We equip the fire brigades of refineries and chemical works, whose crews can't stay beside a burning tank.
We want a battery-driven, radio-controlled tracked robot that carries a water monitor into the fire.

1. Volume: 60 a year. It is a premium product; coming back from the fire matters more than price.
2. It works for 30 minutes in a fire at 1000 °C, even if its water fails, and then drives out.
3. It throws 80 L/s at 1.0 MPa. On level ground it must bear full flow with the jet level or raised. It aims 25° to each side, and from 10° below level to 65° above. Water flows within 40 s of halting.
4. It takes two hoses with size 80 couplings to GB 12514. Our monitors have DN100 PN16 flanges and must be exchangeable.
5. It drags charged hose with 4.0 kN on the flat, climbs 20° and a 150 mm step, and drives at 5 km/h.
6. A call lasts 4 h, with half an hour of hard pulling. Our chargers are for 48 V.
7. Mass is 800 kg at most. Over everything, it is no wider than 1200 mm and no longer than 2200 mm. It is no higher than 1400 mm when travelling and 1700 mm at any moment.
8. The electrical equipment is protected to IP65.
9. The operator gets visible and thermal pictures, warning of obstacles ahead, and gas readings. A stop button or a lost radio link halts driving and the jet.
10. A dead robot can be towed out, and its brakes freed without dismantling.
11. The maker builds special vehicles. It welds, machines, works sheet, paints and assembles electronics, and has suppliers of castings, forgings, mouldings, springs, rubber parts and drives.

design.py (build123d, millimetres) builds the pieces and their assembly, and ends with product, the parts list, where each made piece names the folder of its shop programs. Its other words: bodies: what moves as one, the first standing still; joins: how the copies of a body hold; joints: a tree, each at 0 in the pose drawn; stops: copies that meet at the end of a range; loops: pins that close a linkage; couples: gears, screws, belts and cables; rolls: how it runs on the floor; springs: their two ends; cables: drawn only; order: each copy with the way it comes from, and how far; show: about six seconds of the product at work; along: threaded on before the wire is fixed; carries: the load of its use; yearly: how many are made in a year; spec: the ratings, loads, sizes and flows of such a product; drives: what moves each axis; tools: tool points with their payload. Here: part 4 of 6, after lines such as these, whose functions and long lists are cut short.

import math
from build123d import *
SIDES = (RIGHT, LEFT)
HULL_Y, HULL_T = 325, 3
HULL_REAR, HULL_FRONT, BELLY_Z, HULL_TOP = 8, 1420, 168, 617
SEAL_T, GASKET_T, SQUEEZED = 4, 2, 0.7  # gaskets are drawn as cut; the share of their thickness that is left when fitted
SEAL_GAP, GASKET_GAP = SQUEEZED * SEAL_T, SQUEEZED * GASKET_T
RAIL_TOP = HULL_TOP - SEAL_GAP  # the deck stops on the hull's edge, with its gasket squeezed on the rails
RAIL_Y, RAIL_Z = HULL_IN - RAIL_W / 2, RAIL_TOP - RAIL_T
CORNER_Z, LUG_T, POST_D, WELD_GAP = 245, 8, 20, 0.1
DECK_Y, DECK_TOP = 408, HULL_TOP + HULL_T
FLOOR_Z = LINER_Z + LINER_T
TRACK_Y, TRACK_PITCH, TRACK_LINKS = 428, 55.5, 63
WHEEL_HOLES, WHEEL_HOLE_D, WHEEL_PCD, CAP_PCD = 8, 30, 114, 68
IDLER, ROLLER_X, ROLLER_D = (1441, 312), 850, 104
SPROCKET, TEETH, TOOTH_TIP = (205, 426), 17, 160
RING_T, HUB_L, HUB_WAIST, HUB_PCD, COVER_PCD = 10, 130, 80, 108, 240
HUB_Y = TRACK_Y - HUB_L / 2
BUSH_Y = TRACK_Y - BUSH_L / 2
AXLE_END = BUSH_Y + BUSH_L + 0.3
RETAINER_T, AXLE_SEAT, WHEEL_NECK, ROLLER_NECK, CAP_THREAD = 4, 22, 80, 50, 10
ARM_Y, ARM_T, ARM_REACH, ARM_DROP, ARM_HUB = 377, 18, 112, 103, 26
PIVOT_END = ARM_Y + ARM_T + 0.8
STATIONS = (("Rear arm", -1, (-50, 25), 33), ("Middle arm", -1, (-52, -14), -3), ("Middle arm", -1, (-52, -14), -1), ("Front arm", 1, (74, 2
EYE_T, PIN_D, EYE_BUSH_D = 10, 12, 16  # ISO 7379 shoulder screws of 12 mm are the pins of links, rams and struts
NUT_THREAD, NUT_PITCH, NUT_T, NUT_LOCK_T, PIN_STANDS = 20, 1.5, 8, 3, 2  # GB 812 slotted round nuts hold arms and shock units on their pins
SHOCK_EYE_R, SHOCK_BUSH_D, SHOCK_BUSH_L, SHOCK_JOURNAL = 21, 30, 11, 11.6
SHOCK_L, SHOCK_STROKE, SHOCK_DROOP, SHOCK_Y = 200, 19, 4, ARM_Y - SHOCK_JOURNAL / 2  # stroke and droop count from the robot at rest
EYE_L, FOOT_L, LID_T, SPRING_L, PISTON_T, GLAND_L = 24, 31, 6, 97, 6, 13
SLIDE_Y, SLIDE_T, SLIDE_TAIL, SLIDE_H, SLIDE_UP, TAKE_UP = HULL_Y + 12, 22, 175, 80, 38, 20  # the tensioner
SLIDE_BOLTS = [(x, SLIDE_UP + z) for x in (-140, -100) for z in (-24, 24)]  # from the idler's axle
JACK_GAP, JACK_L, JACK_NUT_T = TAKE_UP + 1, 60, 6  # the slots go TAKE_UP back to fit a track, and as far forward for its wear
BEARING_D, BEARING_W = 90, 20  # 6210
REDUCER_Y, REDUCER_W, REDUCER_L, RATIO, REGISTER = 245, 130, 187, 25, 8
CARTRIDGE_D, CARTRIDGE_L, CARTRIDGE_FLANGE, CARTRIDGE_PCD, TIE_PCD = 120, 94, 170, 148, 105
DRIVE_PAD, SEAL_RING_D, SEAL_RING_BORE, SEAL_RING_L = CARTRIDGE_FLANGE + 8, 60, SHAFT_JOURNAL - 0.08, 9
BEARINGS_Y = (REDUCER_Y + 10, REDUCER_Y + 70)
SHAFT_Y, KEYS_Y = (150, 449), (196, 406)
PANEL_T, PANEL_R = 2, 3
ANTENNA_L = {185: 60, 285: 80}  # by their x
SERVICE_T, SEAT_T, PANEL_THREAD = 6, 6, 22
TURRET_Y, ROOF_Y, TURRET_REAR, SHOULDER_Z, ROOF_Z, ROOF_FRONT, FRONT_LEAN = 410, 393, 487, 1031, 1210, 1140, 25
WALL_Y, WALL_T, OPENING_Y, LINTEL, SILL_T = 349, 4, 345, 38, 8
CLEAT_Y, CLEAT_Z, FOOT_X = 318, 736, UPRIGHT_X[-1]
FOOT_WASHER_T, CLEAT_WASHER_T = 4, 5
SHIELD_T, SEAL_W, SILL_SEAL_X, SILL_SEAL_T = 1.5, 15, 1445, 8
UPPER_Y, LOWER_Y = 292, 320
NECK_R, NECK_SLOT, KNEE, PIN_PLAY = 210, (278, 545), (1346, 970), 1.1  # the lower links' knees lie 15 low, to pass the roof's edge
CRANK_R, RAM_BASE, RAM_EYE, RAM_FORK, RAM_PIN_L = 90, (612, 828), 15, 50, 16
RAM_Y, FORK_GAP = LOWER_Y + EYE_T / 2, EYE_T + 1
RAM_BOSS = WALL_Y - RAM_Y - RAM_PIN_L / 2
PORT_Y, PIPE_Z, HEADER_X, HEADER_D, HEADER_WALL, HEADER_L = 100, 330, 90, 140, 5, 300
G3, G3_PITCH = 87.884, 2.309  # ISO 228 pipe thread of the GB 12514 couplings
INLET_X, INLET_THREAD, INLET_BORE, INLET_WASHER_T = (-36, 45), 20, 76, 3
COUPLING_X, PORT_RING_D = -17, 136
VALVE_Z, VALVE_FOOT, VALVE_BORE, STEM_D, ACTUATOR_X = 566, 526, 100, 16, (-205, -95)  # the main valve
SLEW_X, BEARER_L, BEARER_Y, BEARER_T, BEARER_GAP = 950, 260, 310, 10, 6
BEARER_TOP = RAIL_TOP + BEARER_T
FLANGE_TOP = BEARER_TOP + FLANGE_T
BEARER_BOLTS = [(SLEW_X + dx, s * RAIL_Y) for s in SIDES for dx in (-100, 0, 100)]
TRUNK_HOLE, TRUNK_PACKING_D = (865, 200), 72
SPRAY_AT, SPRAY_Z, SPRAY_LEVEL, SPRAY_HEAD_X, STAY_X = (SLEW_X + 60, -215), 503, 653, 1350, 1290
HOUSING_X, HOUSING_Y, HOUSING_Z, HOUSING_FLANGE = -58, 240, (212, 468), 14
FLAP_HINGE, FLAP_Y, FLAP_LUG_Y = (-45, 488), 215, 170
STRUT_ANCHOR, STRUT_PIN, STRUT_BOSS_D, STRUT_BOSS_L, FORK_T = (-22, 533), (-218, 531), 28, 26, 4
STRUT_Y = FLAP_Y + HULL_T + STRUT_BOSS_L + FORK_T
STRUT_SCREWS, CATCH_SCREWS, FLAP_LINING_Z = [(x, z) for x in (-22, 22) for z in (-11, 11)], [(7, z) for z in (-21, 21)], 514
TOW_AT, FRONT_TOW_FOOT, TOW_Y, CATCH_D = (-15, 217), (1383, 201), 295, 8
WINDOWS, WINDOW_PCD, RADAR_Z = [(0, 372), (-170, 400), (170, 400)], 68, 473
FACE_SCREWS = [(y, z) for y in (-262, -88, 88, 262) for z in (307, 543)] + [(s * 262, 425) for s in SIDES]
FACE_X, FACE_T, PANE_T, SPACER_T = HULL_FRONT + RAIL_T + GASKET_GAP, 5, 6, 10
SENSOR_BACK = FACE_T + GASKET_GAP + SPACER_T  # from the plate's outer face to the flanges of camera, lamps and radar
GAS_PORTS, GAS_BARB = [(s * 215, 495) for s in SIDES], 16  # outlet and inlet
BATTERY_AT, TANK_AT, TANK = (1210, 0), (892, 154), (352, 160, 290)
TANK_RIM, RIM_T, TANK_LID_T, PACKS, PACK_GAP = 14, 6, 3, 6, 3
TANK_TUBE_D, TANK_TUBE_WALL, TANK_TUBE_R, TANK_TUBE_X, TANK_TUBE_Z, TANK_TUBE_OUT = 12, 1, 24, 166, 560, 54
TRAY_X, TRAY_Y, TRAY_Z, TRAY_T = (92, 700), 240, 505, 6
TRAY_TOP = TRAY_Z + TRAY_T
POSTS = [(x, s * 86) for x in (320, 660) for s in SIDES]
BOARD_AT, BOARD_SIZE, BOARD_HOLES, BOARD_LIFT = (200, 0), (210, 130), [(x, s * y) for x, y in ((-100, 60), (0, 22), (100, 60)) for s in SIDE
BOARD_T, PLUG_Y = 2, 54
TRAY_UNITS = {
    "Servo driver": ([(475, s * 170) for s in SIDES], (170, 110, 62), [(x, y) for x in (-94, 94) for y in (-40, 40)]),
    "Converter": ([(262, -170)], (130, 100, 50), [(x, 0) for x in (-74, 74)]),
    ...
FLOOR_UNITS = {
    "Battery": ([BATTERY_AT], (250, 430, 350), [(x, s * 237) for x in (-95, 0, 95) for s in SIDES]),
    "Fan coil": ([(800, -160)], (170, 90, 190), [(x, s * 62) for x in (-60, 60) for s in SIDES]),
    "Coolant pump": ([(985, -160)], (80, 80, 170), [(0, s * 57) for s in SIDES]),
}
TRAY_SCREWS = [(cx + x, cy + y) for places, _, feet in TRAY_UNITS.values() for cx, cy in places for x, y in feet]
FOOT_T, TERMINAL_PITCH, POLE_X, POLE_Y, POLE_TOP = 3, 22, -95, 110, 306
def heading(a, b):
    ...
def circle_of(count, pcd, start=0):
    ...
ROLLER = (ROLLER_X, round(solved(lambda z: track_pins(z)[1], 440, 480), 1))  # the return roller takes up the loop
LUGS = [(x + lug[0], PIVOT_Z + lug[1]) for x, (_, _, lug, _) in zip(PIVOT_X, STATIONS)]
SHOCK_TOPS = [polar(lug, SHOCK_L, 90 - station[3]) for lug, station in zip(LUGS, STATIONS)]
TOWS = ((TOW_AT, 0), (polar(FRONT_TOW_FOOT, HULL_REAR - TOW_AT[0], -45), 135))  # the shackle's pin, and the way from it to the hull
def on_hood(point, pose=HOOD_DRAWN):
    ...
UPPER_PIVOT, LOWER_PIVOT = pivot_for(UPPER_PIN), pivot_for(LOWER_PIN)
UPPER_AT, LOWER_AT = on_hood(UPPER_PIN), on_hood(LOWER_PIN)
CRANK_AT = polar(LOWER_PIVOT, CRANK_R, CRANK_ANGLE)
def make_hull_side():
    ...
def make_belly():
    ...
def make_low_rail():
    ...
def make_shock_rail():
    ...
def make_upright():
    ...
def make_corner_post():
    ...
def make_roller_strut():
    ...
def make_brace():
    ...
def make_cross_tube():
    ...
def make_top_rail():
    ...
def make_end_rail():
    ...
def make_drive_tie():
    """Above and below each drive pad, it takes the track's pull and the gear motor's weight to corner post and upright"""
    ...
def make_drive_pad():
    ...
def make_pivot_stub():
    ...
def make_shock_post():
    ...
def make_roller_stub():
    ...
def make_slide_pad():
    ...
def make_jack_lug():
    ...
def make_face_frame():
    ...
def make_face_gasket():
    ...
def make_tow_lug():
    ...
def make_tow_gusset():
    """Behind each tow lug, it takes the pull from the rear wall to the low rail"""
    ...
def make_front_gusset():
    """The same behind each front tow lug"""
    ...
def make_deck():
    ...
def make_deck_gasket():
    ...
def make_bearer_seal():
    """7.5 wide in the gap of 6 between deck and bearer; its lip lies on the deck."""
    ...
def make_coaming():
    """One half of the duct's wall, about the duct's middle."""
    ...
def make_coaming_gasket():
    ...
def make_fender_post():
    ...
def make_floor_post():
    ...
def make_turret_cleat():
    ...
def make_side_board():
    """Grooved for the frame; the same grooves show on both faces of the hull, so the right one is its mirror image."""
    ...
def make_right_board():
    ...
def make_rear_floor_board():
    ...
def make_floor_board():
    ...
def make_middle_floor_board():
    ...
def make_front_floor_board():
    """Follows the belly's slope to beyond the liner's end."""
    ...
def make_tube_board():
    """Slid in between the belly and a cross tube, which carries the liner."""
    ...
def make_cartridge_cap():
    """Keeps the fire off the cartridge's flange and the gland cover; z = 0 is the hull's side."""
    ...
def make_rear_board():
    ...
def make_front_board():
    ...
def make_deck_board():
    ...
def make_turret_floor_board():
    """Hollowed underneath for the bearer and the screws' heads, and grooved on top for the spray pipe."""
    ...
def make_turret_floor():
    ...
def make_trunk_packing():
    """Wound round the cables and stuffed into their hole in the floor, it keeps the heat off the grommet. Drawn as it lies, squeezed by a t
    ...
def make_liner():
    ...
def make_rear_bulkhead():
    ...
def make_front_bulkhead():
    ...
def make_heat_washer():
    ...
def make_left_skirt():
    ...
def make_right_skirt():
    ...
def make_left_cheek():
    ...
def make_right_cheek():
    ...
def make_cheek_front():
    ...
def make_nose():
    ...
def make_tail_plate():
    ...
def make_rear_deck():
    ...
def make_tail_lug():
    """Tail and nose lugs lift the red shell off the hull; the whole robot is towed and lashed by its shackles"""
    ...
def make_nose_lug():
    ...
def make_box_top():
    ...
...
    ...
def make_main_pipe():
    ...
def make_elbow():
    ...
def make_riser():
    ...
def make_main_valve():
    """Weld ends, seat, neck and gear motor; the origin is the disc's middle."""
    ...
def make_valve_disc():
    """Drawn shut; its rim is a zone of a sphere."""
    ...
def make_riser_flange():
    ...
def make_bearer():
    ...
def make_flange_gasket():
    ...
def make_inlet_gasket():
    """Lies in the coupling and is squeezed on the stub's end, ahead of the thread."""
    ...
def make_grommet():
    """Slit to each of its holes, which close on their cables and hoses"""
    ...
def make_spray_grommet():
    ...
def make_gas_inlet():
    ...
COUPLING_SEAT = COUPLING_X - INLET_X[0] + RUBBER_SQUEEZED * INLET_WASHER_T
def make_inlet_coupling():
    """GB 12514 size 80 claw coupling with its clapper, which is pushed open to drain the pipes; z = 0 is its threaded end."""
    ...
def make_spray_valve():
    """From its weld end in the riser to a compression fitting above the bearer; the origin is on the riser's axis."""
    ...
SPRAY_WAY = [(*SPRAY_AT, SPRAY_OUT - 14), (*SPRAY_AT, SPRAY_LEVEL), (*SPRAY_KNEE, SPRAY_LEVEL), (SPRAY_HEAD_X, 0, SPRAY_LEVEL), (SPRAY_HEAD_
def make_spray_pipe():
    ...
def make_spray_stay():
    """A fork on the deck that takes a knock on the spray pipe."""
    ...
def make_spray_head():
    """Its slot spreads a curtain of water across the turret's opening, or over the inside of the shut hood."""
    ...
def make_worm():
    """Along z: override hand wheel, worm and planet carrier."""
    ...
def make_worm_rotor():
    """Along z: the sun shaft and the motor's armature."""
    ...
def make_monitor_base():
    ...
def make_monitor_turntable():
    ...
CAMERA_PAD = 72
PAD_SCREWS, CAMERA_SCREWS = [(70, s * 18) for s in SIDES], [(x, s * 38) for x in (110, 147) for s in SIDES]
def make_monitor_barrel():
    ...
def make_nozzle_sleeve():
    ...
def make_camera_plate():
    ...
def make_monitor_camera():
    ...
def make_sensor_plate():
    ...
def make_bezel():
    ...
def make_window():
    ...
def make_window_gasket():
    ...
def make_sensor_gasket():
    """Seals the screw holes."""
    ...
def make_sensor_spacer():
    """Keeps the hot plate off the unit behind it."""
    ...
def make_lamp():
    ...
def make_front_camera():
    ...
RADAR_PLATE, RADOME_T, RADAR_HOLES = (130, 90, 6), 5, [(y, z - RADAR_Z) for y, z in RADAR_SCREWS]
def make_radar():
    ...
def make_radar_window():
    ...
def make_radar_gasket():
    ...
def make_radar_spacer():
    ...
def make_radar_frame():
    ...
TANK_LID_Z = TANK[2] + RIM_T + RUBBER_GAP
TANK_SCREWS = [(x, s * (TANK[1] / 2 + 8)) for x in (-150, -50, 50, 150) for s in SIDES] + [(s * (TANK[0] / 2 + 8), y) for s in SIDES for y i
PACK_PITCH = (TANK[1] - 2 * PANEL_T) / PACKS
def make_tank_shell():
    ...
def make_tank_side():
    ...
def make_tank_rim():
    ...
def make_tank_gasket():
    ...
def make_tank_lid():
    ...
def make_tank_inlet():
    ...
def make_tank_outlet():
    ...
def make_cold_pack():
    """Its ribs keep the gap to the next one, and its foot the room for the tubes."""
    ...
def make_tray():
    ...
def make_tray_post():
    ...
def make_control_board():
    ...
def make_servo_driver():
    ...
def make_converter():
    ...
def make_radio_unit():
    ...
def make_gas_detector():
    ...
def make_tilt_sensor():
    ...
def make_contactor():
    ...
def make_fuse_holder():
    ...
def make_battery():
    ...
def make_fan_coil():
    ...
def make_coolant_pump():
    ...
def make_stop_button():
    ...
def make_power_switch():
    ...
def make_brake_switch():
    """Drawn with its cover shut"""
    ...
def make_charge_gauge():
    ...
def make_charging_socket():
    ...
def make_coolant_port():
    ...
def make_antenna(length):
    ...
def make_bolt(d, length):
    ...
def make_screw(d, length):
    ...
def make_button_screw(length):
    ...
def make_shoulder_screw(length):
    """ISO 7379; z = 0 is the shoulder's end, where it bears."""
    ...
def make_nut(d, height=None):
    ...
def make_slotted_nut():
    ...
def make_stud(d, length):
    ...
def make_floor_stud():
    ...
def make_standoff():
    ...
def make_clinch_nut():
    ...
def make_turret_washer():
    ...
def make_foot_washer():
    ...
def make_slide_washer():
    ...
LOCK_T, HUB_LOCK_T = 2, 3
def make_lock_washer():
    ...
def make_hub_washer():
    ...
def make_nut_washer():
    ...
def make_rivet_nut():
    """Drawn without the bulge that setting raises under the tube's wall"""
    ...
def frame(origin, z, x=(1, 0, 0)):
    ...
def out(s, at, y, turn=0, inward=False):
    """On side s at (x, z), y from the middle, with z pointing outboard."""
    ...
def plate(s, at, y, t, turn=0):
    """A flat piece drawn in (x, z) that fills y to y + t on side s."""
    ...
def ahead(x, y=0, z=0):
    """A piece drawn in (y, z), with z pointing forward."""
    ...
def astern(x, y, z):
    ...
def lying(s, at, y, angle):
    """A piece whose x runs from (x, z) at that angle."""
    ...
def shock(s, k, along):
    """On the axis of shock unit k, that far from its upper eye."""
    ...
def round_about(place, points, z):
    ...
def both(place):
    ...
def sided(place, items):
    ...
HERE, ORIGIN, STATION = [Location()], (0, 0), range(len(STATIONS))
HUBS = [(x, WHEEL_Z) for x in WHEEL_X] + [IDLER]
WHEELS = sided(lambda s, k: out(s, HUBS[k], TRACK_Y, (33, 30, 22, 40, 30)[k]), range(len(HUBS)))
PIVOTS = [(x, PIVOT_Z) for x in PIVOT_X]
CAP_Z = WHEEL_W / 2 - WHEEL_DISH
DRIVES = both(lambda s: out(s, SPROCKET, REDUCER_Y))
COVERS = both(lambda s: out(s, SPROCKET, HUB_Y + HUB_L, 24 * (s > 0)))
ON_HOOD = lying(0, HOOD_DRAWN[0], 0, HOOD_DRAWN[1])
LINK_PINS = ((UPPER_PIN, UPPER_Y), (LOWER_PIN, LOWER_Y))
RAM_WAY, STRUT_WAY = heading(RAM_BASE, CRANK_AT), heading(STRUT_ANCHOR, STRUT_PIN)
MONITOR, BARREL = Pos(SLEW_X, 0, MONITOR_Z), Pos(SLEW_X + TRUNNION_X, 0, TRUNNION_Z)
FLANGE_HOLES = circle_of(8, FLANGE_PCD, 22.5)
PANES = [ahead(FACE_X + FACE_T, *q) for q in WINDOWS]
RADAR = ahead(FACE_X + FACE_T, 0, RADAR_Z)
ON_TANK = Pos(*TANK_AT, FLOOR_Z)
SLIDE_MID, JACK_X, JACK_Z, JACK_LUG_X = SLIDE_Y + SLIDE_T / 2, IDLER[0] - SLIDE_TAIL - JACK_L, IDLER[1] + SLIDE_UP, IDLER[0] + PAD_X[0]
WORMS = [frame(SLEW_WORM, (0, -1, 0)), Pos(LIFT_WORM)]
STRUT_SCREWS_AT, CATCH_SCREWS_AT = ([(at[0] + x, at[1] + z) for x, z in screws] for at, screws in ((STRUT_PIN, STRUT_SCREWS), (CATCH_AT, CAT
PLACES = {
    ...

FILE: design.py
    "Hood rest": both(lambda s: plate(s, HOOD_REST, REST_Y - LUG_T / 2, LUG_T)),
    "Upper boss": both(lambda s: out(s, UPPER_PIVOT, WALL_Y, inward=True)),
    "Lower boss": both(lambda s: out(s, LOWER_PIVOT, WALL_Y, inward=True)),
    "Pin boss": both(lambda s: out(s, RAM_BASE, WALL_Y, inward=True)),
    "Turret bolt": both(lambda s: astern(TURRET_REAR - CLEAT_WASHER_T, s * CLEAT_Y, CLEAT_Z)),
    "Turret washer": both(lambda s: astern(TURRET_REAR, s * CLEAT_Y, CLEAT_Z)),
    "Foot washer": both(lambda s: Pos(FOOT_X, s * RAIL_Y, DECK_TOP + SILL_T)),
    "Foot bolt": both(lambda s: Pos(FOOT_X, s * RAIL_Y, DECK_TOP + SILL_T + FOOT_WASHER_T)),
    "Hood skin": [ON_HOOD], "Hood right rim": [ON_HOOD], "Hood left rim": [ON_HOOD], "Hood lining": [ON_HOOD], "Hood board": [ON_HOOD],
    "Hood panel": [ON_HOOD * Pos(0, 0, -PANEL_T)],
    "Hood lug": sided(lambda s, row: ON_HOOD * plate(s, row[0], row[1] - EYE_T - PIN_PLAY, EYE_T), LINK_PINS),
    "Hood keeper": sided(lambda s, x: ON_HOOD * Pos(x, s * 330, -PANEL_T - EYE_T), (270, 598)),
    "Upper link": both(lambda s: plate(s, UPPER_PIVOT, UPPER_Y, EYE_T)),
    "Lower link": both(lambda s: plate(s, LOWER_PIVOT, LOWER_Y, EYE_T)),
    "Link bush": sided(lambda s, row: out(s, *row), ((UPPER_PIVOT, UPPER_Y), (UPPER_AT, UPPER_Y), (LOWER_PIVOT, LOWER_Y), (LOWER_AT, LOWER_Y))),
    "Link pivot": sided(lambda s, row: out(s, row[0], row[1] + EYE_T + 0.1, inward=True), ((UPPER_PIVOT, UPPER_Y), (LOWER_PIVOT, LOWER_Y))),
    "Hood pin": sided(lambda s, row: out(s, on_hood(row[0]), row[1] - PIN_PLAY), LINK_PINS),
    "Hood nut": sided(lambda s, row: out(s, on_hood(row[0]), row[1] - PIN_PLAY - EYE_T, inward=True), LINK_PINS),
    "Ram case": both(lambda s: lying(s, RAM_BASE, RAM_Y, RAM_WAY)),
    "Ram rod": both(lambda s: lying(s, CRANK_AT, RAM_Y, RAM_WAY) * Rot(180 * (s < 0), 0, 0)),
    "Ram pin": sided(lambda s, row: out(s, *row, inward=True), ((RAM_BASE, WALL_Y - RAM_BOSS), (CRANK_AT, RAM_Y + FORK_GAP / 2))),
    "Crank bush": both(lambda s: out(s, CRANK_AT, LOWER_Y)),
    # hose ports
    "Hose housing": HERE, "Housing board": HERE, "Flap": HERE, "Flap board": HERE,
    "Housing flange": [ahead(HULL_REAR - PANEL_T)], "Flap lining": [Pos(0, 0, FLAP_LINING_Z)],
    "Port plate": [Pos(HOUSING_X - PANEL_T, 0, 0)],
    "Flap side": both(lambda s: plate(s, ORIGIN, FLAP_Y - PANEL_T, PANEL_T)),
    "Flap arm": both(lambda s: plate(s, FLAP_HINGE, FLAP_LUG_Y + EYE_T + PIN_PLAY, EYE_T)),
    "Flap bush": both(lambda s: out(s, FLAP_HINGE, FLAP_LUG_Y + EYE_T + PIN_PLAY)),
    "Flap lug": both(lambda s: plate(s, FLAP_HINGE, FLAP_LUG_Y, EYE_T)),
    "Flap pin": both(lambda s: out(s, FLAP_HINGE, FLAP_LUG_Y + EYE_T)),
    "Flap nut": both(lambda s: out(s, FLAP_HINGE, FLAP_LUG_Y, inward=True)),
    "Strut nut": both(lambda s: out(s, STRUT_ANCHOR, STRUT_Y - EYE_T, inward=True)),
    "Strut plate": both(lambda s: out(s, STRUT_PIN, FLAP_Y)),
    "Strut boss": both(lambda s: out(s, STRUT_PIN, FLAP_Y + HULL_T)),
    "Strut screw": sided(lambda s, q: out(s, q, FLAP_Y + HULL_T), STRUT_SCREWS_AT),
    "Flap side nut": sided(lambda s, q: out(s, q, FLAP_Y - PANEL_T, inward=True), STRUT_SCREWS_AT),
    "Catch screw": sided(lambda s, q: out(s, q, HOUSING_Y + HULL_T), CATCH_SCREWS_AT),
    "Housing nut": sided(lambda s, q: out(s, q, HOUSING_Y - PANEL_T, inward=True), CATCH_SCREWS_AT),
    "Flap fork": both(lambda s: plate(s, STRUT_PIN, STRUT_Y - FORK_T, FORK_T)),
    "Catch plate": both(lambda s: out(s, CATCH_AT, HOUSING_Y)),
    "Catch stud": both(lambda s: out(s, CATCH_AT, HOUSING_Y + HULL_T)),
    "Strut lug": both(lambda s: plate(s, STRUT_ANCHOR, STRUT_Y - EYE_T, EYE_T)),
    "Strut tube": both(lambda s: lying(s, STRUT_ANCHOR, STRUT_Y + 1 + EYE_T / 2, STRUT_WAY)),
    "Strut rod": both(lambda s: lying(s, STRUT_PIN, STRUT_Y + 1 + EYE_T / 2, STRUT_WAY)),
    "Strut pin": sided(lambda s, q: out(s, q, STRUT_Y), (STRUT_ANCHOR, STRUT_PIN)),
    "Shackle": sided(lambda s, tow: lying(s, tow[0], TOW_Y, 0) * Rot(0, 0, 180 * (s > 0)), TOWS),
    "Shackle pin": sided(lambda s, tow: out(s, tow[0], TOW_Y + 18.5), TOWS),
    # running gear
    "Track": both(lambda s: Pos(0, s * TRACK_Y, 0)),
    "Road wheel": WHEELS,
    "Return roller": both(lambda s: out(s, ROLLER, TRACK_Y)),
    "Wheel bush": sided(lambda s, q: out(s, q, BUSH_Y), HUBS + [ROLLER]),
    "Hub cap": [at * Pos(0, 0, CAP_Z) for at in WHEELS],
    "Cap screw": [q for at in WHEELS for q in round_about(at, circle_of(WHEEL_HOLES, CAP_PCD, 180 / WHEEL_HOLES), CAP_Z + CAP_T)],
    "Wheel retainer": sided(lambda s, q: out(s, q, AXLE_END), HUBS + [ROLLER]),
    "Wheel washer": sided(lambda s, q: out(s, q, AXLE_END + RETAINER_T), HUBS + [ROLLER]),
    "Wheel bolt": sided(lambda s, q: out(s, q, AXLE_END + RETAINER_T + LOCK_T), HUBS + [ROLLER]),
    "Wheel axle": sided(lambda s, q: out(s, q, ARM_Y + ARM_T), HUBS[:-1]),
    **{name: sided(lambda s, k: plate(s, PIVOTS[k], ARM_Y, ARM_T), [k for k in STATION if STATIONS[k][0] == name]) for name, *_ in STATIONS},
    "Arm hub": sided(lambda s, q: out(s, q, ARM_Y), PIVOTS),
    "Arm bush": sided(lambda s, q: out(s, q, ARM_Y), PIVOTS),
    "Lug bush": sided(lambda s, q: out(s, q, SHOCK_Y - SHOCK_BUSH_L / 2), LUGS),
    "Arm retainer": sided(lambda s, q: out(s, q, PIVOT_END), PIVOTS),
    "Arm washer": sided(lambda s, q: out(s, q, PIVOT_END + RETAINER_T), PIVOTS),
    "Arm nut": sided(lambda s, q: out(s, q, PIVOT_END + RETAINER_T + NUT_LOCK_T), PIVOTS),
    "Shock eye": sided(lambda s, k: plate(s, SHOCK_TOPS[k], SHOCK_Y - EYE_T / 2, EYE_T, heading(SHOCK_TOPS[k], LUGS[k])), STATION),
    "Eye bush": sided(lambda s, q: out(s, q, SHOCK_Y - SHOCK_BUSH_L / 2), SHOCK_TOPS),
    "Shock lid": sided(lambda s, k: shock(s, k, EYE_L), STATION),
    "Shock can": sided(lambda s, k: shock(s, k, EYE_L + 4), STATION),
    "Shock spring": sided(lambda s, k: shock(s, k, EYE_L + LID_T), STATION),
    "Shock inner spring": sided(lambda s, k: shock(s, k, EYE_L + LID_T), STATION),
    "Plunger": sided(lambda s, k: shock(s, k, PISTON_AT), STATION),
    "Shock gland": sided(lambda s, k: shock(s, k, PISTON_AT + PISTON_T + SHOCK_DROOP), STATION),
    "Plunger eye": sided(lambda s, k: plate(s, LUGS[k], SHOCK_Y - EYE_T / 2, EYE_T, heading(LUGS[k], SHOCK_TOPS[k])), STATION),
    "Shock retainer": sided(lambda s, q: out(s, q, ARM_Y), SHOCK_TOPS),
    "Shock washer": sided(lambda s, q: out(s, q, ARM_Y + RETAINER_T), SHOCK_TOPS),
    "Shock nut": sided(lambda s, q: out(s, q, ARM_Y + RETAINER_T + NUT_LOCK_T), SHOCK_TOPS),
    "Lug pin": sided(lambda s, q: out(s, q, ARM_Y), LUGS),
    "Lug washer": sided(lambda s, q: out(s, q, ARM_Y + ARM_T), LUGS),
    "Lug nut": sided(lambda s, q: out(s, q, ARM_Y + ARM_T + NUT_LOCK_T), LUGS),
    "Idler slide": both(lambda s: plate(s, IDLER, SLIDE_Y, SLIDE_T)),
    "Idler axle": both(lambda s: out(s, IDLER, SLIDE_Y + SLIDE_T)),
    "Slide bolt": sided(lambda s, q: out(s, (IDLER[0] + q[0], IDLER[1] + q[1]), SLIDE_Y + SLIDE_T + 2), SLIDE_BOLTS),
    "Slide washer": sided(lambda s, q: out(s, (IDLER[0] + q[0], IDLER[1] + q[1]), SLIDE_Y + SLIDE_T), SLIDE_BOLTS),
    "Jack screw": both(lambda s: frame((JACK_X, s * SLIDE_MID, JACK_Z), (-1, 0, 0), (0, 0, 1))),
    "Jack nut": both(lambda s: frame((JACK_LUG_X, s * SLIDE_MID, JACK_Z), (-1, 0, 0), (0, 0, 1))),
    "Sprocket hub": both(lambda s: out(s, SPROCKET, HUB_Y)),
    "Sprocket ring": sided(lambda s, y: plate(s, SPROCKET, y, RING_T), (HUB_Y, HUB_Y + HUB_L - RING_T)),
    "Ring bolt": [q for s in SIDES for at in (out(s, SPROCKET, HUB_Y, inward=True), out(s, SPROCKET, HUB_Y + HUB_L)) for q in round_about(at, circle_of(6, HUB_PCD), 0)],
    "Hub plate": both(lambda s: out(s, SPROCKET, HUB_Y + HUB_L)),

    "Hub washer": both(lambda s: out(s, SPROCKET, HUB_Y + HUB_L + LUG_T)),
    "Hub bolt": both(lambda s: out(s, SPROCKET, HUB_Y + HUB_L + LUG_T + HUB_LOCK_T)),
    "Hub cover": COVERS,
    "Cover screw": [q for at in COVERS for q in round_about(at, circle_of(6, COVER_PCD, 12), COVER_T)],
    # track drives
    **{name: DRIVES for name in ("Cartridge", "Reducer case", "Reducer output", "Reducer input", "Motor stator", "Motor rotor", "Motor brake", "Motor encoder")},
    "Drive shaft": both(lambda s: out(s, SPROCKET, 0)),
    "Key": sided(lambda s, y: out(s, SPROCKET, y), KEYS_Y),
    "Bearing inner": sided(lambda s, y: out(s, SPROCKET, y), BEARINGS_Y),
    "Bearing outer": sided(lambda s, y: out(s, SPROCKET, y), BEARINGS_Y),
    "Shaft jacket": both(lambda s: out(s, SPROCKET, BEARINGS_Y[0] + BEARING_W)),
    "Lip seal": [at * Pos(0, 0, 1) for at in DRIVES],
    "Seal ring": both(lambda s: out(s, SPROCKET, BEARINGS_Y[0] - SEAL_RING_L)),
    "Packing": [at * Pos(0, 0, CARTRIDGE_L - 2) for at in DRIVES],
    "Gland cover": [at * Pos(0, 0, CARTRIDGE_L) for at in DRIVES],
    "Cartridge spacer": both(lambda s: out(s, SPROCKET, HULL_Y)),
    "Cartridge cap": [at * Pos(0, 0, HULL_Y - REDUCER_Y) for at in DRIVES],
    "Cartridge bolt": [q for at in DRIVES for q in round_about(at, circle_of(6, CARTRIDGE_PCD), CARTRIDGE_L)],
    "Tie bolt": [q for at in DRIVES for q in round_about(at, circle_of(6, TIE_PCD, 30), CARTRIDGE_L + 6)],
    "Motor screw": [at * ahead(REDUCER_L + 14, *q) for at in DRIVES for q in MOTOR_HOLES],
    # water
    "Inlet stub": both(lambda s: astern(0, s * PORT_Y, PIPE_Z)),
    **{name: both(lambda s: astern(HULL_REAR, s * PORT_Y, PIPE_Z)) for name in ("Inlet sleeve", "Inlet packing")},
    "Inlet gasket": both(lambda s: astern(COUPLING_X - COUPLING_SEAT + INLET_WASHER_T, s * PORT_Y, PIPE_Z)),
    "Inlet coupling": both(lambda s: astern(COUPLING_X, s * PORT_Y, PIPE_Z)),
    "Header": [Pos(HEADER_X, 0, PIPE_Z)],
    "Header cap": both(lambda s: out(s, (HEADER_X, PIPE_Z), HEADER_L / 2)),
    "Main pipe": [ahead(MAIN_X[0], 0, PIPE_Z)],
    "Elbow": [Pos(MAIN_X[1], 0, PIPE_Z)],
    "Riser": [Pos(SLEW_X, 0, RISER_Z[0])],
    "Main valve": [Pos(SLEW_X, 0, VALVE_Z)], "Valve disc": [Pos(SLEW_X, 0, VALVE_Z)],
    "Riser flange": [Pos(SLEW_X, 0, FLANGE_TOP)], "Flange gasket": [Pos(SLEW_X, 0, FLANGE_TOP)],
    "Bearer": [Pos(0, 0, RAIL_TOP)],
    "Bearer bolt": [Pos(*q, BEARER_TOP) for q in BEARER_BOLTS],
    "Grommet": [Pos(*TRUNK_HOLE, RAIL_TOP)], "Spray grommet": [Pos(*SPRAY_AT, RAIL_TOP)],
    "Flange stud": round_about(MONITOR, FLANGE_HOLES, 38),
    "Flange nut": round_about(MONITOR, FLANGE_HOLES, 20),
    "Spray valve": [Pos(SLEW_X, 0, SPRAY_Z)],
    "Spray pipe": HERE,
    "Spray stay": [ahead(STAY_X, 0, DECK_TOP)],
    "Spray head": [Pos(SPRAY_WAY[-1])],
    "Monitor base": [MONITOR], "Monitor turntable": [MONITOR], "Monitor barrel": [BARREL], "Nozzle sleeve": [BARREL],
    "Worm": WORMS, "Worm rotor": WORMS,
    "Camera plate": [BARREL * Pos(0, 0, CAMERA_PAD)],
    "Monitor camera": [BARREL * Pos(0, 0, CAMERA_PAD + FACE_T)],
    "Pad screw": round_about(BARREL, PAD_SCREWS, CAMERA_PAD + FACE_T),
    "Camera screw": [at * Rot(180, 0, 0) for at in round_about(BARREL, CAMERA_SCREWS, CAMERA_PAD)],
    # sensor face
    "Sensor plate": [ahead(FACE_X)],
    "Face screw": [ahead(FACE_X + FACE_T, *q) for q in FACE_SCREWS],
    "Gas outlet": [ahead(FACE_X + FACE_T, *GAS_PORTS[0])], "Gas inlet": [ahead(FACE_X + FACE_T, *GAS_PORTS[1])],
    "Bezel": PANES,
    "Window": [at * Pos(0, 0, GASKET_GAP) for at in PANES],
    "Window gasket": [at * Pos(0, 0, z) for z in (0, PANE_T + GASKET_GAP) for at in PANES],
    "Sensor gasket": [at * Pos(0, 0, -FACE_T - GASKET_T) for at in PANES],
    "Sensor spacer": [at * Pos(0, 0, -SENSOR_BACK) for at in PANES], "Radar spacer": [RADAR * Pos(0, 0, -SENSOR_BACK)],
    "Bezel screw": [q for at in PANES for q in round_about(at, circle_of(4, WINDOW_PCD, 45), 14)],
    "Front camera": [PANES[0] * Pos(0, 0, -SENSOR_BACK)],
    "Lamp": [at * Pos(0, 0, -SENSOR_BACK) for at in PANES[1:]],
    "Radar": [RADAR * Pos(0, 0, -SENSOR_BACK)], "Radar window": [RADAR * Pos(0, 0, GASKET_GAP)], "Radar frame": [RADAR * Pos(0, 0, RADOME_T + 2 * GASKET_GAP)],
    "Radar gasket": [RADAR * Pos(0, 0, z) for z in (0, RADOME_T + GASKET_GAP, -FACE_T - GASKET_T)],
    "Radar screw": round_about(RADAR, RADAR_HOLES, RADOME_T + 2 * GASKET_GAP + HULL_T),
    # equipment
    "Tank shell": [ON_TANK],
    "Tank side": [ON_TANK * Rot(0, 0, 180), ON_TANK],
    "Tank rim": [ON_TANK * Pos(0, 0, TANK[2])], "Tank gasket": [ON_TANK * Pos(0, 0, TANK[2] + RIM_T)], "Tank lid": [ON_TANK * Pos(0, 0, TANK_LID_Z)],
    "Tank inlet": [Pos(TANK_AT[0] - TANK_TUBE_X, TANK_AT[1], TANK_TUBE_Z)], "Tank outlet": [Pos(TANK_AT[0] + TANK_TUBE_X, TANK_AT[1], TANK_TUBE_Z)],
    "Tank screw": round_about(ON_TANK, TANK_SCREWS, TANK_LID_Z + TANK_LID_T),
    "Cold pack": [ON_TANK * Pos(0, PACK_PITCH * (k - (PACKS - 1) / 2), PANEL_T) for k in range(PACKS)],
    "Tray": [Pos(0, 0, TRAY_Z)],
    "Tray post": [Pos(*q, FLOOR_Z) for q in POSTS],
    "Post screw": [Pos(*q, TRAY_TOP) for q in POSTS],
    **{name: [Pos(*q, TRAY_TOP) for q in row[0]] for name, row in TRAY_UNITS.items()},
    **{name: [Pos(*q, FLOOR_Z) for q in row[0]] for name, row in FLOOR_UNITS.items()},
    "Unit screw": [Pos(*q, TRAY_TOP + FOOT_T) for q in TRAY_SCREWS],
    "Standoff": round_about(Pos(*BOARD_AT), BOARD_HOLES, TRAY_Z),
    "Control board": [Pos(*BOARD_AT, TRAY_TOP + BOARD_LIFT)],
    "Board screw": round_about(Pos(*BOARD_AT), BOARD_HOLES, TRAY_TOP + BOARD_LIFT + BOARD_T),
}


def copies(name, piece):
    return [at * piece for at in PLACES[name]]


if __name__ == "__main__":
    assembly = Compound(children=[
        *copies("Belly", make_belly()),  # Belly
        *copies("Hull side", make_hull_side()),  # Hull side
        *copies("Low rail", make_low_rail()),  # Low rail
        *copies("Shock rail", make_shock_rail()),  # Shock rail
        *copies("Upright", make_upright()),  # Upright
        *copies("Corner post", make_corner_post()),  # Corner post
        *copies("Roller strut", make_roller_strut()),  # Roller strut
        *copies("Brace", make_brace()),  # Brace
        *copies("Cross tube", make_cross_tube()),  # Cross tube
        *copies("Top rail", make_top_rail()),  # Top rail
        *copies("End rail", make_end_rail()),  # End rail
        *copies("Drive tie", make_drive_tie()),  # Drive tie
        *copies("Drive pad", make_drive_pad()),  # Drive pad
        *copies("Pivot stub", make_pivot_stub()),  # Pivot stub
        *copies("Shock post", make_shock_post()),  # Shock post
        *copies("Roller stub", make_roller_stub()),  # Roller stub
        *copies("Slide pad", make_slide_pad()),  # Slide pad
        *copies("Jack lug", make_jack_lug()),  # Jack lug
        *copies("Face frame", make_face_frame()),  # Face frame
        *copies("Face gasket", make_face_gasket()),  # Face gasket
        *copies("Tow lug", make_tow_lug()),  # Tow lug
        *copies("Tow gusset", make_tow_gusset()),  # Tow gusset
        *copies("Front gusset", make_front_gusset()),  # Front gusset
        *copies("Deck", make_deck()),  # Deck
        *copies("Deck gasket", make_deck_gasket()),  # Deck gasket
        *copies("Bearer seal", make_bearer_seal()),  # Bearer seal
        *copies("Coaming", make_coaming()),  # Coaming
        *copies("Fender post", make_fender_post()),  # Fender post
        *copies("Floor post", make_floor_post()),  # Floor post
        *copies("Turret cleat", make_turret_cleat()),  # Turret cleat
        *copies("Deck screw", make_bolt(8, 16)),  # Deck screw
        *copies("Right board", make_right_board()),  # Right board
        *copies("Side board", make_side_board()),  # Side board
        *copies("Rear floor board", make_rear_floor_board()),  # Rear floor board
        *copies("Floor board", make_floor_board()),  # Floor board
        *copies("Middle floor board", make_middle_floor_board()),  # Middle floor board
        *copies("Front floor board", make_front_floor_board()),  # Front floor board
        *copies("Tube board", make_tube_board()),  # Tube board
        *copies("Rear board", make_rear_board()),  # Rear board
        *copies("Front board", make_front_board()),  # Front board
        *copies("Deck board", make_deck_board()),  # Deck board
        *copies("Turret floor board", make_turret_floor_board()),  # Turret floor board
        *copies("Turret floor", make_turret_floor()),  # Turret floor
        *copies("Trunk packing", make_trunk_packing()),  # Trunk packing
        *copies("Turret floor screw", make_screw(6, 12)),  # Turret floor screw
        *copies("Liner", make_liner()),  # Liner
        *copies("Rear bulkhead", make_rear_bulkhead()),  # Rear bulkhead
        *copies("Front bulkhead", make_front_bulkhead()),  # Front bulkhead
        *copies("Rivet nut", make_rivet_nut()),  # Rivet nut
        *copies("Heat washer", make_heat_washer()),  # Heat washer
        *copies("Liner screw", make_screw(6, 20)),  # Liner screw
        *copies("Floor stud", make_floor_stud()),  # Floor stud
        *copies("Floor nut", make_nut(6)),  # Floor nut
        *copies("Right skirt", make_right_skirt()),  # Right skirt
        *copies("Left skirt", make_left_skirt()),  # Left skirt
        *copies("Right cheek", make_right_cheek()),  # Right cheek
        *copies("Left cheek", make_left_cheek()),  # Left cheek
        *copies("Nose", make_nose()),  # Nose
        *copies("Box top", make_box_top()),  # Box top
        *copies("Hinge well", make_hinge_well()),  # Hinge well
        *copies("Box board", make_box_board()),  # Box board
        *copies("Cheek front", make_cheek_front()),  # Cheek front
        *copies("Tail plate", make_tail_plate()),  # Tail plate
        *copies("Rear deck", make_rear_deck()),  # Rear deck
        *copies("Tail lug", make_tail_lug()),  # Tail lug
        *copies("Nose lug", make_nose_lug()),  # Nose lug
        *copies("Box side", make_box_side()),  # Box side
        *copies("Antenna seat", make_antenna_seat()),  # Antenna seat
        *copies("Short antenna", make_antenna(min(ANTENNA_L.values()))),  # Short antenna
        *copies("Antenna", make_antenna(max(ANTENNA_L.values()))),  # Antenna
        *copies("Fender screw", make_bolt(8, 16)),  # Fender screw
        *copies("Nose screw", make_bolt(8, 16)),  # Nose screw
        *copies("Lid", make_lid()),  # Lid
        *copies("Lid board", make_lid_board()),  # Lid board
        *copies("Lid seal", make_lid_seal()),  # Lid seal
        *copies("Lid catch", make_lid_catch()),  # Lid catch
        *copies("Lid strike", make_lid_strike()),  # Lid strike
        *copies("Lid side", make_lid_side()),  # Lid side
        *copies("Handle", make_handle()),  # Handle
        *copies("Hinge leaf", make_hinge_leaf()),  # Hinge leaf
        *copies("Hinge knuckle", make_hinge_knuckle()),  # Hinge knuckle
        *copies("Service panel", make_service_panel()),  # Service panel
        *copies("Panel gasket", make_panel_gasket()),  # Panel gasket
        *copies("Coaming gasket", make_coaming_gasket()),  # Coaming gasket
        *copies("Sill seal", make_sill_seal()),  # Sill seal
        *copies("Clinch nut", make_clinch_nut()),  # Clinch nut
        *copies("Antenna sleeve", make_antenna_sleeve()),  # Antenna sleeve
        *copies("Panel screw", make_screw(5, 12)),  # Panel screw
        *copies("Stop button", make_stop_button()),  # Stop button
        *copies("Power switch", make_power_switch()),  # Power switch
        *copies("Charge gauge", make_charge_gauge()),  # Charge gauge
        *copies("Charging socket", make_charging_socket()),  # Charging socket
        *copies("Rescue socket", make_charging_socket()),  # Rescue socket
        *copies("Brake switch", make_brake_switch()),  # Brake switch
        *copies("Panel nut", make_panel_nut()),  # Panel nut
        *copies("Coolant port", make_coolant_port()),  # Coolant port
        *copies("Turret right", make_turret_right()),  # Turret right
        *copies("Turret left", make_turret_left()),  # Turret left
        *copies("Turret back", make_turret_back()),  # Turret back
        *copies("Turret liner", make_turret_liner()),  # Turret liner
        *copies("Turret board", make_turret_board()),  # Turret board
        *copies("Turret front", make_turret_front()),  # Turret front
        *copies("Hood seal", make_hood_seal()),  # Hood seal
        *copies("Turret sill", make_turret_sill()),  # Turret sill
        *copies("Turret wall", make_turret_wall()),  # Turret wall
        *copies("Wall board", make_wall_board()),  # Wall board
        *copies("Wall pad", make_wall_pad()),  # Wall pad
        *copies("Hood rest", make_hood_rest()),  # Hood rest
        *copies("Upper boss", make_upper_boss()),  # Upper boss
        *copies("Lower boss", make_lower_boss()),  # Lower boss
        *copies("Pin boss", make_pin_boss()),  # Pin boss
        *copies("Turret bolt", make_bolt(12, 20)),  # Turret bolt
        *copies("Turret washer", make_turret_washer()),  # Turret washer
        *copies("Foot washer", make_foot_washer()),  # Foot washer
        *copies("Foot bolt", make_bolt(10, 30)),  # Foot bolt
        *copies("Hood skin", make_hood_skin()),  # Hood skin
        *copies("Hood right rim", make_hood_right_rim()),  # Hood right rim
        *copies("Hood left rim", make_hood_left_rim()),  # Hood left rim
        *copies("Hood lining", make_hood_lining()),  # Hood lining
        *copies("Hood board", make_hood_board()),  # Hood board
        *copies("Hood panel", make_hood_panel()),  # Hood panel
        *copies("Hood lug", make_hood_lug()),  # Hood lug
        *copies("Hood keeper", make_hood_keeper()),  # Hood keeper
        *copies("Upper link", make_upper_link()),  # Upper link
        *copies("Lower link", make_lower_link()),  # Lower link
        *copies("Link bush", make_link_bush()),  # Link bush
        *copies("Link pivot", make_shoulder_screw(12)),  # Link pivot
        *copies("Hood pin", make_shoulder_screw(12)),  # Hood pin
        *copies("Hood nut", make_nut(10, 5)),  # Hood nut
        *copies("Ram case", make_ram_case()),  # Ram case
        *copies("Ram rod", make_ram_rod()),  # Ram rod
        *copies("Ram pin", make_shoulder_screw(RAM_PIN_L)),  # Ram pin
        *copies("Crank bush", make_link_bush()),  # Crank bush
        *copies("Hose housing", make_hose_housing()),  # Hose housing
        *copies("Housing board", make_housing_board()),  # Housing board
        *copies("Flap", make_flap()),  # Flap
        *copies("Flap board", make_flap_board()),  # Flap board
        *copies("Housing flange", make_housing_flange()),  # Housing flange
        *copies("Flap lining", make_flap_lining()),  # Flap lining
        *copies("Port plate", make_port_plate()),  # Port plate
        *copies("Flap side", make_flap_side()),  # Flap side
        *copies("Flap arm", make_flap_arm()),  # Flap arm
        *copies("Flap bush", make_link_bush()),  # Flap bush
        *copies("Flap lug", make_flap_lug()),  # Flap lug
        *copies("Flap pin", make_shoulder_screw(12)),  # Flap pin
        *copies("Flap nut", make_nut(10, 5)),  # Flap nut
        *copies("Strut nut", make_nut(10, 5)),  # Strut nut
        *copies("Strut plate", make_strut_plate()),  # Strut plate
        *copies("Strut boss", make_strut_boss()),  # Strut boss
        *copies("Strut screw", make_button_screw(8)),  # Strut screw
        *copies("Flap side nut", make_clinch_nut()),  # Flap side nut
        *copies("Catch screw", make_button_screw(8)),  # Catch screw
        *copies("Housing nut", make_clinch_nut()),  # Housing nut
        *copies("Flap fork", make_flap_fork()),  # Flap fork
        *copies("Catch plate", make_catch_plate()),  # Catch plate
        *copies("Catch stud", make_catch_stud()),  # Catch stud
        *copies("Strut lug", make_strut_lug()),  # Strut lug
        *copies("Strut tube", make_strut_tube()),  # Strut tube
        *copies("Strut rod", make_strut_rod()),  # Strut rod
        *copies("Strut pin", make_shoulder_screw(12)),  # Strut pin
        *copies("Shackle", make_shackle()),  # Shackle
        *copies("Shackle pin", make_shackle_pin()),  # Shackle pin
        *copies("Track", make_track()),  # Track
        *copies("Road wheel", make_road_wheel()),  # Road wheel
        *copies("Return roller", make_return_roller()),  # Return roller
        *copies("Wheel bush", make_wheel_bush()),  # Wheel bush
        *copies("Hub cap", make_hub_cap()),  # Hub cap
        *copies("Cap screw", make_screw(4, 10)),  # Cap screw
        *copies("Wheel retainer", make_retainer()),  # Wheel retainer
        *copies("Wheel washer", make_lock_washer()),  # Wheel washer
        *copies("Wheel bolt", make_bolt(10, 20)),  # Wheel bolt
        *copies("Wheel axle", make_wheel_axle()),  # Wheel axle
        *copies("Rear arm", make_rear_arm()),  # Rear arm
        *copies("Middle arm", make_middle_arm()),  # Middle arm
        *copies("Front arm", make_front_arm()),  # Front arm
        *copies("Arm hub", make_arm_hub()),  # Arm hub
        *copies("Arm bush", make_arm_bush()),  # Arm bush
        *copies("Lug bush", make_eye_bush()),  # Lug bush
        *copies("Arm retainer", make_arm_retainer()),  # Arm retainer
        *copies("Arm washer", make_nut_washer()),  # Arm washer
        *copies("Arm nut", make_slotted_nut()),  # Arm nut
        *copies("Shock eye", make_shock_eye()),  # Shock eye
        *copies("Eye bush", make_eye_bush()),  # Eye bush
        *copies("Shock lid", make_shock_lid()),  # Shock lid
        *copies("Shock can", make_shock_can()),  # Shock can
        *copies("Shock spring", make_shock_spring()),  # Shock spring
        *copies("Shock inner spring", make_shock_inner_spring()),  # Shock inner spring
        *copies("Plunger", make_plunger()),  # Plunger
        *copies("Shock gland", make_shock_gland()),  # Shock gland
        *copies("Plunger eye", make_plunger_eye()),  # Plunger eye
        *copies("Shock retainer", make_arm_retainer()),  # Shock retainer
        *copies("Shock washer", make_nut_washer()),  # Shock washer
        *copies("Shock nut", make_slotted_nut()),  # Shock nut
        *copies("Lug pin", make_lug_pin()),  # Lug pin
        *copies("Lug washer", make_nut_washer()),  # Lug washer
        *copies("Lug nut", make_slotted_nut()),  # Lug nut
        *copies("Idler slide", make_idler_slide()),  # Idler slide
        *copies("Idler axle", make_idler_axle()),  # Idler axle
        *copies("Slide bolt", make_bolt(10, 35)),  # Slide bolt
        *copies("Slide washer", make_slide_washer()),  # Slide washer
        *copies("Jack screw", make_bolt(12, JACK_L)),  # Jack screw
        *copies("Jack nut", make_nut(12, JACK_NUT_T)),  # Jack nut
        *copies("Sprocket hub", make_sprocket_hub()),  # Sprocket hub
        *copies("Sprocket ring", make_sprocket_ring()),  # Sprocket ring
        *copies("Ring bolt", make_bolt(10, 25)),  # Ring bolt
        *copies("Hub plate", make_hub_plate()),  # Hub plate
        *copies("Hub washer", make_hub_washer()),  # Hub washer
        *copies("Hub bolt", make_bolt(16, 80)),  # Hub bolt
        *copies("Hub cover", make_hub_cover()),  # Hub cover
        *copies("Cover screw", make_button_screw(10)),  # Cover screw
        *copies("Cartridge", make_cartridge()),  # Cartridge
        *copies("Reducer case", make_reducer_case()),  # Reducer case
        *copies("Reducer output", make_reducer_output()),  # Reducer output
        *copies("Reducer input", make_reducer_input()),  # Reducer input
        *copies("Motor stator", make_motor_stator()),  # Motor stator
        *copies("Motor rotor", make_motor_rotor()),  # Motor rotor
        *copies("Motor brake", make_motor_brake()),  # Motor brake
        *copies("Motor encoder", make_motor_encoder()),  # Motor encoder
        *copies("Drive shaft", make_drive_shaft()),  # Drive shaft
        *copies("Key", make_key()),  # Key
        *copies("Bearing inner", make_bearing_inner()),  # Bearing inner
        *copies("Bearing outer", make_bearing_outer()),  # Bearing outer
        *copies("Shaft jacket", make_shaft_jacket()),  # Shaft jacket
        *copies("Lip seal", make_lip_seal()),  # Lip seal
        *copies("Seal ring", make_seal_ring()),  # Seal ring
        *copies("Packing", make_packing()),  # Packing
        *copies("Gland cover", make_gland_cover()),  # Gland cover
        *copies("Cartridge spacer", make_cartridge_spacer()),  # Cartridge spacer
        *copies("Cartridge cap", make_cartridge_cap()),  # Cartridge cap
        *copies("Cartridge bolt", make_bolt(10, 30)),  # Cartridge bolt
        *copies("Tie bolt", make_bolt(8, 120)),  # Tie bolt
        *copies("Motor screw", make_screw(8, 25)),  # Motor screw
        *copies("Inlet stub", make_inlet_stub()),  # Inlet stub
        *copies("Inlet sleeve", make_inlet_sleeve()),  # Inlet sleeve
        *copies("Inlet packing", make_inlet_packing()),  # Inlet packing
        *copies("Inlet gasket", make_inlet_gasket()),  # Inlet gasket
        *copies("Inlet coupling", make_inlet_coupling()),  # Inlet coupling
        *copies("Header", make_header()),  # Header
        *copies("Header cap", make_header_cap()),  # Header cap
        *copies("Main pipe", make_main_pipe()),  # Main pipe
        *copies("Elbow", make_elbow()),  # Elbow
        *copies("Riser", make_riser()),  # Riser
        *copies("Main valve", make_main_valve()),  # Main valve
        *copies("Valve disc", make_valve_disc()),  # Valve disc
        *copies("Riser flange", make_riser_flange()),  # Riser flange
        *copies("Flange gasket", make_flange_gasket()),  # Flange gasket
        *copies("Bearer", make_bearer()),  # Bearer
        *copies("Bearer bolt", make_bolt(10, 20)),  # Bearer bolt
        *copies("Grommet", make_grommet()),  # Grommet
        *copies("Spray grommet", make_spray_grommet()),  # Spray grommet
        *copies("Flange stud", make_stud(16, 60)),  # Flange stud
        *copies("Flange nut", make_nut(16)),  # Flange nut

        *copies("Spray valve", make_spray_valve()),  # Spray valve
        *copies("Spray pipe", make_spray_pipe()),  # Spray pipe
        *copies("Spray stay", make_spray_stay()),  # Spray stay
        *copies("Spray head", make_spray_head()),  # Spray head
        *copies("Monitor base", make_monitor_base()),  # Monitor base
        *copies("Monitor turntable", make_monitor_turntable()),  # Monitor turntable
        *copies("Monitor barrel", make_monitor_barrel()),  # Monitor barrel
        *copies("Nozzle sleeve", make_nozzle_sleeve()),  # Nozzle sleeve
        *copies("Worm", make_worm()),  # Worm
        *copies("Worm rotor", make_worm_rotor()),  # Worm rotor
        *copies("Camera plate", make_camera_plate()),  # Camera plate
        *copies("Monitor camera", make_monitor_camera()),  # Monitor camera
        *copies("Pad screw", make_screw(6, 16)),  # Pad screw
        *copies("Camera screw", make_screw(5, 12)),  # Camera screw
        *copies("Sensor plate", make_sensor_plate()),  # Sensor plate
        *copies("Face screw", make_screw(6, 16)),  # Face screw
        *copies("Gas outlet", make_gas_inlet()),  # Gas outlet
        *copies("Gas inlet", make_gas_inlet()),  # Gas inlet
        *copies("Bezel", make_bezel()),  # Bezel
        *copies("Window", make_window()),  # Window
        *copies("Window gasket", make_window_gasket()),  # Window gasket
        *copies("Sensor gasket", make_sensor_gasket()),  # Sensor gasket
        *copies("Sensor spacer", make_sensor_spacer()),  # Sensor spacer
        *copies("Bezel screw", make_screw(5, 40)),  # Bezel screw
        *copies("Front camera", make_front_camera()),  # Front camera
        *copies("Lamp", make_lamp()),  # Lamp
        *copies("Radar", make_radar()),  # Radar
        *copies("Radar window", make_radar_window()),  # Radar window
        *copies("Radar frame", make_radar_frame()),  # Radar frame
        *copies("Radar gasket", make_radar_gasket()),  # Radar gasket
        *copies("Radar spacer", make_radar_spacer()),  # Radar spacer
        *copies("Radar screw", make_screw(5, 35)),  # Radar screw
        *copies("Tank shell", make_tank_shell()),  # Tank shell
        *copies("Tank side", make_tank_side()),  # Tank side
        *copies("Tank rim", make_tank_rim()),  # Tank rim
        *copies("Tank gasket", make_tank_gasket()),  # Tank gasket
        *copies("Tank lid", make_tank_lid()),  # Tank lid
        *copies("Tank inlet", make_tank_inlet()),  # Tank inlet
        *copies("Tank outlet", make_tank_outlet()),  # Tank outlet
        *copies("Tank screw", make_screw(5, 12)),  # Tank screw
        *copies("Cold pack", make_cold_pack()),  # Cold pack
        *copies("Tray", make_tray()),  # Tray
        *copies("Tray post", make_tray_post()),  # Tray post
        *copies("Post screw", make_screw(6, 16)),  # Post screw
        *copies("Servo driver", make_servo_driver()),  # Servo driver
        *copies("Converter", make_converter()),  # Converter
        *copies("Radio unit", make_radio_unit()),  # Radio unit
        *copies("Gas detector", make_gas_detector()),  # Gas detector
        *copies("Contactor", make_contactor()),  # Contactor
        *copies("Fuse holder", make_fuse_holder()),  # Fuse holder
        *copies("Tilt sensor", make_tilt_sensor()),  # Tilt sensor
        *copies("Battery", make_battery()),  # Battery
        *copies("Fan coil", make_fan_coil()),  # Fan coil
        *copies("Coolant pump", make_coolant_pump()),  # Coolant pump
        *copies("Unit screw", make_screw(5, 8)),  # Unit screw
        *copies("Standoff", make_standoff()),  # Standoff
        *copies("Control board", make_control_board()),  # Control board
        *copies("Board screw", make_screw(3, 8)),  # Board screw
    ])


# ---- The product: what each piece is
STEEL, PLATE, BAR, BRONZE = "stainless steel 304", "aluminium 5052-H32", "aluminium 6061-T6", "bronze CuAl10"  # what stands in the fire is aluminium bronze with solid lubricant; tin bronze would melt
HARD, DRY_BRONZE = "stainless steel 420", "sintered bronze"  # the bushes inside the turret are cut from bar that is sintered with graphite, and run dry
RED, BLACK, GREY, BARE = "#d5170f paint", "#1b1b1c paint", "#3d4045 paint", "stainless steel"
MADE = [
    (STEEL, BLACK, "Belly, Hull side, Low rail, Shock rail, Upright, Corner post, Roller strut, Brace, Cross tube, Top rail, End rail, Drive tie, Drive pad, Slide pad, Jack lug, Face frame, Tow lug, Tow gusset, Front gusset, "
                   "Deck, Coaming, Spray stay, Fender post, Floor post, Turret cleat, Hose housing, Housing flange, Inlet sleeve, Flap lug, Strut lug, Catch plate, Catch stud, Hub cover, Sensor plate, Idler slide, Camera plate, Pivot stub, Shock post, Roller stub"),
    (STEEL, RED, "Right skirt, Left skirt, Right cheek, Left cheek, Cheek front, Nose, Tail plate, Rear deck, Tail lug, Nose lug, Box top, Hinge well, Box side, Antenna seat, Lid, Lid side, "
                 "Turret right, Turret left, Turret back, Turret front, Turret sill, Hood rest, Hood skin, Hood right rim, Hood left rim, Hood lug, Hood keeper"),
    (STEEL, GREY, "Flap, Flap side, Flap lining, Flap arm, Flap fork, Strut plate, Strut boss"),
    (STEEL, "light grey paint", "Port plate"),
    (STEEL, BARE, "Handle, Turret floor, Turret liner, Turret wall, Upper boss, Lower boss, Pin boss, Hood lining, Hood panel, Upper link, Lower link, Hub plate, Cartridge, Gland cover, Drive shaft, "
                  "Inlet stub, Header, Header cap, Main pipe, Riser, Riser flange, Bearer, Spray pipe, Bezel, Radar frame, Tank shell, Tank side, Tank rim, Tank lid, Tank inlet, Tank outlet"),
    (STEEL, "#968c80 stainless steel", "Road wheel, Return roller, Hub cap, Wheel retainer, Arm retainer, Shock retainer, Lug pin, Wheel axle, Idler axle, Sprocket hub"),
    (HARD, "#968c80 stainless steel", "Sprocket ring, Seal ring"),
    (STEEL, "#6e6154 stainless steel", "Rear arm, Middle arm, Front arm, Arm hub, Shock eye, Shock lid, Shock can, Plunger, Plunger eye"),
    ("stainless spring steel 301", BARE, "Shock spring, Shock inner spring"),
    (DRY_BRONZE, "bronze", "Link bush, Crank bush"),
    (BRONZE, "bronze", "Wheel bush, Arm bush, Lug bush, Eye bush, Flap bush, Shock gland"),
    (PLATE, "aluminium", "Liner, Rear bulkhead, Front bulkhead, Tray"),
    (BAR, "aluminium", "Tray post"),
    ("phenolic laminate", "#4a3220 plastic", "Service panel, Heat washer"),
    ("silicone", "black rubber", "Panel gasket, Tank gasket"),
    ("FR4", "green plastic", "Control board"),
]
SAME_SHAPE = {"Lug bush": "Eye bush", "Crank bush": "Link bush", "Wheel retainer": "Retainer", "Shock retainer": "Arm retainer"}
# Screws are stainless A4-80, set in a ceramic sealant that locks them and seals their holes. Those that a moving part rubs on have a wedge washer or a lock nut too.
STANDARD = {
    "ISO4017 M8x16": "Deck screw, Fender screw, Nose screw", "ISO4017 M8x120": "Tie bolt", "ISO4017 M10x20": "Wheel bolt, Bearer bolt", "ISO4017 M10x25": "Ring bolt",
    "ISO4017 M10x30": "Cartridge bolt, Foot bolt", "ISO4017 M12x20": "Turret bolt", "ISO4017 M10x35": "Slide bolt", "ISO4017 M12x60": "Jack screw", "ISO4017 M16x80": "Hub bolt",
    "ISO4762 M3x8": "Board screw", "ISO4762 M4x10": "Cap screw", "ISO4762 M5x8": "Unit screw", "ISO4762 M5x12": "Camera screw, Panel screw, Tank screw", "CLINCH M5": "Clinch nut, Flap side nut, Housing nut",
    "ISO4762 M5x35": "Radar screw", "ISO4762 M5x40": "Bezel screw", "ISO4762 M6x20": "Liner screw", "ISO4762 M6x16": "Pad screw, Post screw, Face screw", "ISO4762 M8x25": "Motor screw", "ISO7380 M5x10": "Cover screw",
    "ISO4762 M6x12": "Turret floor screw", "ISO7380 M5x8": "Strut screw, Catch screw", "ISO4035 M12": "Jack nut", "ISO4032 M6": "Floor nut", "ISO4032 M16": "Flange nut", "ISO4035 M10": "Hood nut, Flap nut, Strut nut",
    "ISO7089 M10": "Slide washer", "ROD M16x60": "Flange stud", "STUD M6x16": "Floor stud", "STANDOFF M3x16": "Standoff",
}
PITCH = {4: 0.7, 5: 0.8, 6: 1, 8: 1.25, 10: 1.5, 12: 1.75, 16: 2}


def listed(text):
    return text.split(", ")


def thread(d, start, end, male=False, pitch=None):
    return {"male": male, "d": d, "pitch": pitch or PITCH[d], "from": list(start), "to": list(end)}


def tapped(d, points, z0, z1):
    return [thread(d, (*q, z0), (*q, z1)) for q in points]


def bought(name, finish, grams, threads=(), material=None):
    return {"bought": name, "finish": finish, "grams": grams} | ({"threads": list(threads)} if threads else {}) | ({"material": material} if material else {})


def shoulder_screw(length):
    return bought(f"shoulder screw ISO 7379 12 x {length} M10, stainless A4-80", BARE, 22 + length, [thread(10, (0, 0, 0), (0, 0, -16), True)])


def in_panel(name, finish, grams):
    return bought(f"{name}, IP67, for a 22 hole", finish, grams, [thread(PANEL_THREAD, (0, 0, 0), (0, 0, -12), True, 1.5)])


MOTOR = "servo motor 48 V 3.8 kW 2500 rpm 15 N m, 130 frame, with 24 V 24 N m spring brake, encoder and thermistor"
REDUCER = f"right-angle planetary reducer {RATIO}:1, 142 frame, hollow shaft 45"
MONITOR_UNIT = "fire monitor 80 L/s 1.0 MPa DN100, stainless, with O-ring swivels, 24 V 60 W motors, planetary gearbox stages 12:1 and 30:1, worms 60:1, angle sensors, fog nozzle actuator and CAN controller, IP65"
MAIN_VALVE = "butterfly valve DN100 PN16 with weld ends, stainless, with 24 V 40 W spring-return actuator 50 N m and CAN positioner"
RAM = "self-locking lead screw actuator 24 V 50 W 2 kN, stroke 150, with bronze eye bush, fork end, end switches and CAN controller, IP65"
STRUT = "tension spring strut 300 N, stainless, with bronze eye bushes"
HINGE = "weld-on torque hinge 5 N m, stainless"
BEARING = "high-temperature ball bearing 6210 with graphite cage, 50 x 90 x 20"
CATCH = "weld-on double ball catch 60 N, stainless"
FOUR_HOLES = circle_of(4, WINDOW_PCD, 45)
# microporous ceramic board of 280 kg/m3, which its maker cuts to size and welds into foil against water; grams
INSULATION = {"Right board": 6450, "Side board": 6450, "Rear floor board": 3100, "Floor board": 2500, "Rear board": 2500, "Front board": 3150, "Deck board": 4620, "Box board": 2850, "Lid board": 1440,
              "Turret floor board": 7300, "Turret board": 9950, "Wall board": 4400, "Wall pad": 1700, "Hood board": 7550, "Housing board": 1600, "Flap board": 1300,
              "Middle floor board": 2740, "Front floor board": 2820, "Tube board": 115}
GRAPHITE = {"Window gasket": 2, "Sensor gasket": 8, "Radar gasket": 14, "Face gasket": 105, "Deck gasket": 530, "Coaming gasket": 27}
CERAMIC_TAPE = {"Hood seal": 85, "Sill seal": 70}
BOUGHT = {
    **{name: bought("microporous ceramic insulation board, 1000 C, cut to size and sealed in stainless foil", "#e6e2d6 paint", grams, material="ceramic") for name, grams in INSULATION.items()},
    **{name: bought("expanded graphite gasket, waterproof, cut to size", "#55565a plastic", grams, material="felt") for name, grams in GRAPHITE.items()},
    **{name: bought(f"woven ceramic fibre sealing tape, {SEAL_W} wide", "#55565a plastic", grams, material="felt") for name, grams in CERAMIC_TAPE.items()},
    "Trunk packing": bought("ceramic fibre packing rope", "#e6e2d6 paint", 40, material="felt"),
    "Inlet packing": bought("graphited ceramic fibre packing cord, 6 square", "dark grey paint", 13, material="felt"),
    "Track": bought(f"track chain of {TRACK_LINKS} cast steel links, pitch {TRACK_PITCH}, with pins and clip-on pads", "#8a857c stainless steel", 40000),
    "Motor stator": bought(MOTOR, "black paint", 9300), "Motor rotor": bought(MOTOR, "steel", 4200), "Motor brake": bought(MOTOR, "black paint", 2200), "Motor encoder": bought(MOTOR, "black plastic", 300),
    "Reducer case": bought(REDUCER, "#5a6f8c paint", 9500, tapped(8, circle_of(6, TIE_PCD, 30), 0, -24) + [thread(8, (REDUCER_L, *q), (REDUCER_L - 14, *q)) for q in MOTOR_HOLES]),
    "Reducer output": bought(REDUCER, "steel", 2400), "Reducer input": bought(REDUCER, "steel", 3600),
    "Bearing inner": bought(BEARING, "steel", 220), "Bearing outer": bought(BEARING, "steel", 240),
    "Key": bought("parallel key DIN 6885 A 14 x 9 x 80", "steel", 76, material="steel C45"),
    "Lip seal": bought("shaft seal FKM 60 x 72 x 8", "black rubber", 25, material="rubber FKM"),
    "Packing": bought("graphited ceramic fibre packing ring 50 x 62 x 6", "dark grey paint", 10, material="felt"),  # soft braid
    "Shaft jacket": bought("ceramic fibre pipe section 66 x 90", "#e6e2d6 paint", 32, material="ceramic"),
    "Cartridge spacer": bought("mica flange gasket, 4 thick", "#8a7d68 paint", 90, material="mica"),
    "Cartridge cap": bought("microporous ceramic insulation, 1000 C, cut to size and sealed in a stainless casing 0.3 thick", BLACK, 420, material="ceramic"),
    "Monitor base": bought(MONITOR_UNIT, BARE, 8500), "Monitor turntable": bought(MONITOR_UNIT, BARE, 11000), "Worm": bought(MONITOR_UNIT, BARE, 700), "Worm rotor": bought(MONITOR_UNIT, BARE, 420), "Nozzle sleeve": bought(MONITOR_UNIT, "black paint", 1200),
    "Monitor barrel": bought(MONITOR_UNIT, "black paint", 6500, tapped(6, PAD_SCREWS, CAMERA_PAD, CAMERA_PAD - 14)),
    "Monitor camera": bought("visible and thermal camera in a cooled housing, 24 V 8 W, IP67", "black paint", 1300, tapped(5, CAMERA_SCREWS, 0, 10)),
    "Flange gasket": bought("EPDM flange gasket DN100 PN16, 2.5 thick", "black rubber", 40, material="rubber EPDM"),
    "Elbow": bought("butt-weld elbow DN100 90 long radius, 114.3 x 3, stainless", BARE, 2000, material=STEEL),
    "Inlet coupling": bought("fire hose coupling GB 12514 size 80, female G3, with clapper valve and seal, stainless", BARE, 1900, [thread(G3, (0, 0, 1), (0, 0, COUPLING_SEAT), pitch=G3_PITCH)], STEEL),
    "Inlet gasket": bought("EPDM flat washer for a G3 coupling, 87.5 x 76 x 3", "black rubber", 5, material="rubber EPDM"),
    # its actuator is taken off while it is welded in
    "Main valve": bought(MAIN_VALVE, BARE, 6200, material=STEEL), "Valve disc": bought(MAIN_VALVE, BARE, 850, material=STEEL),
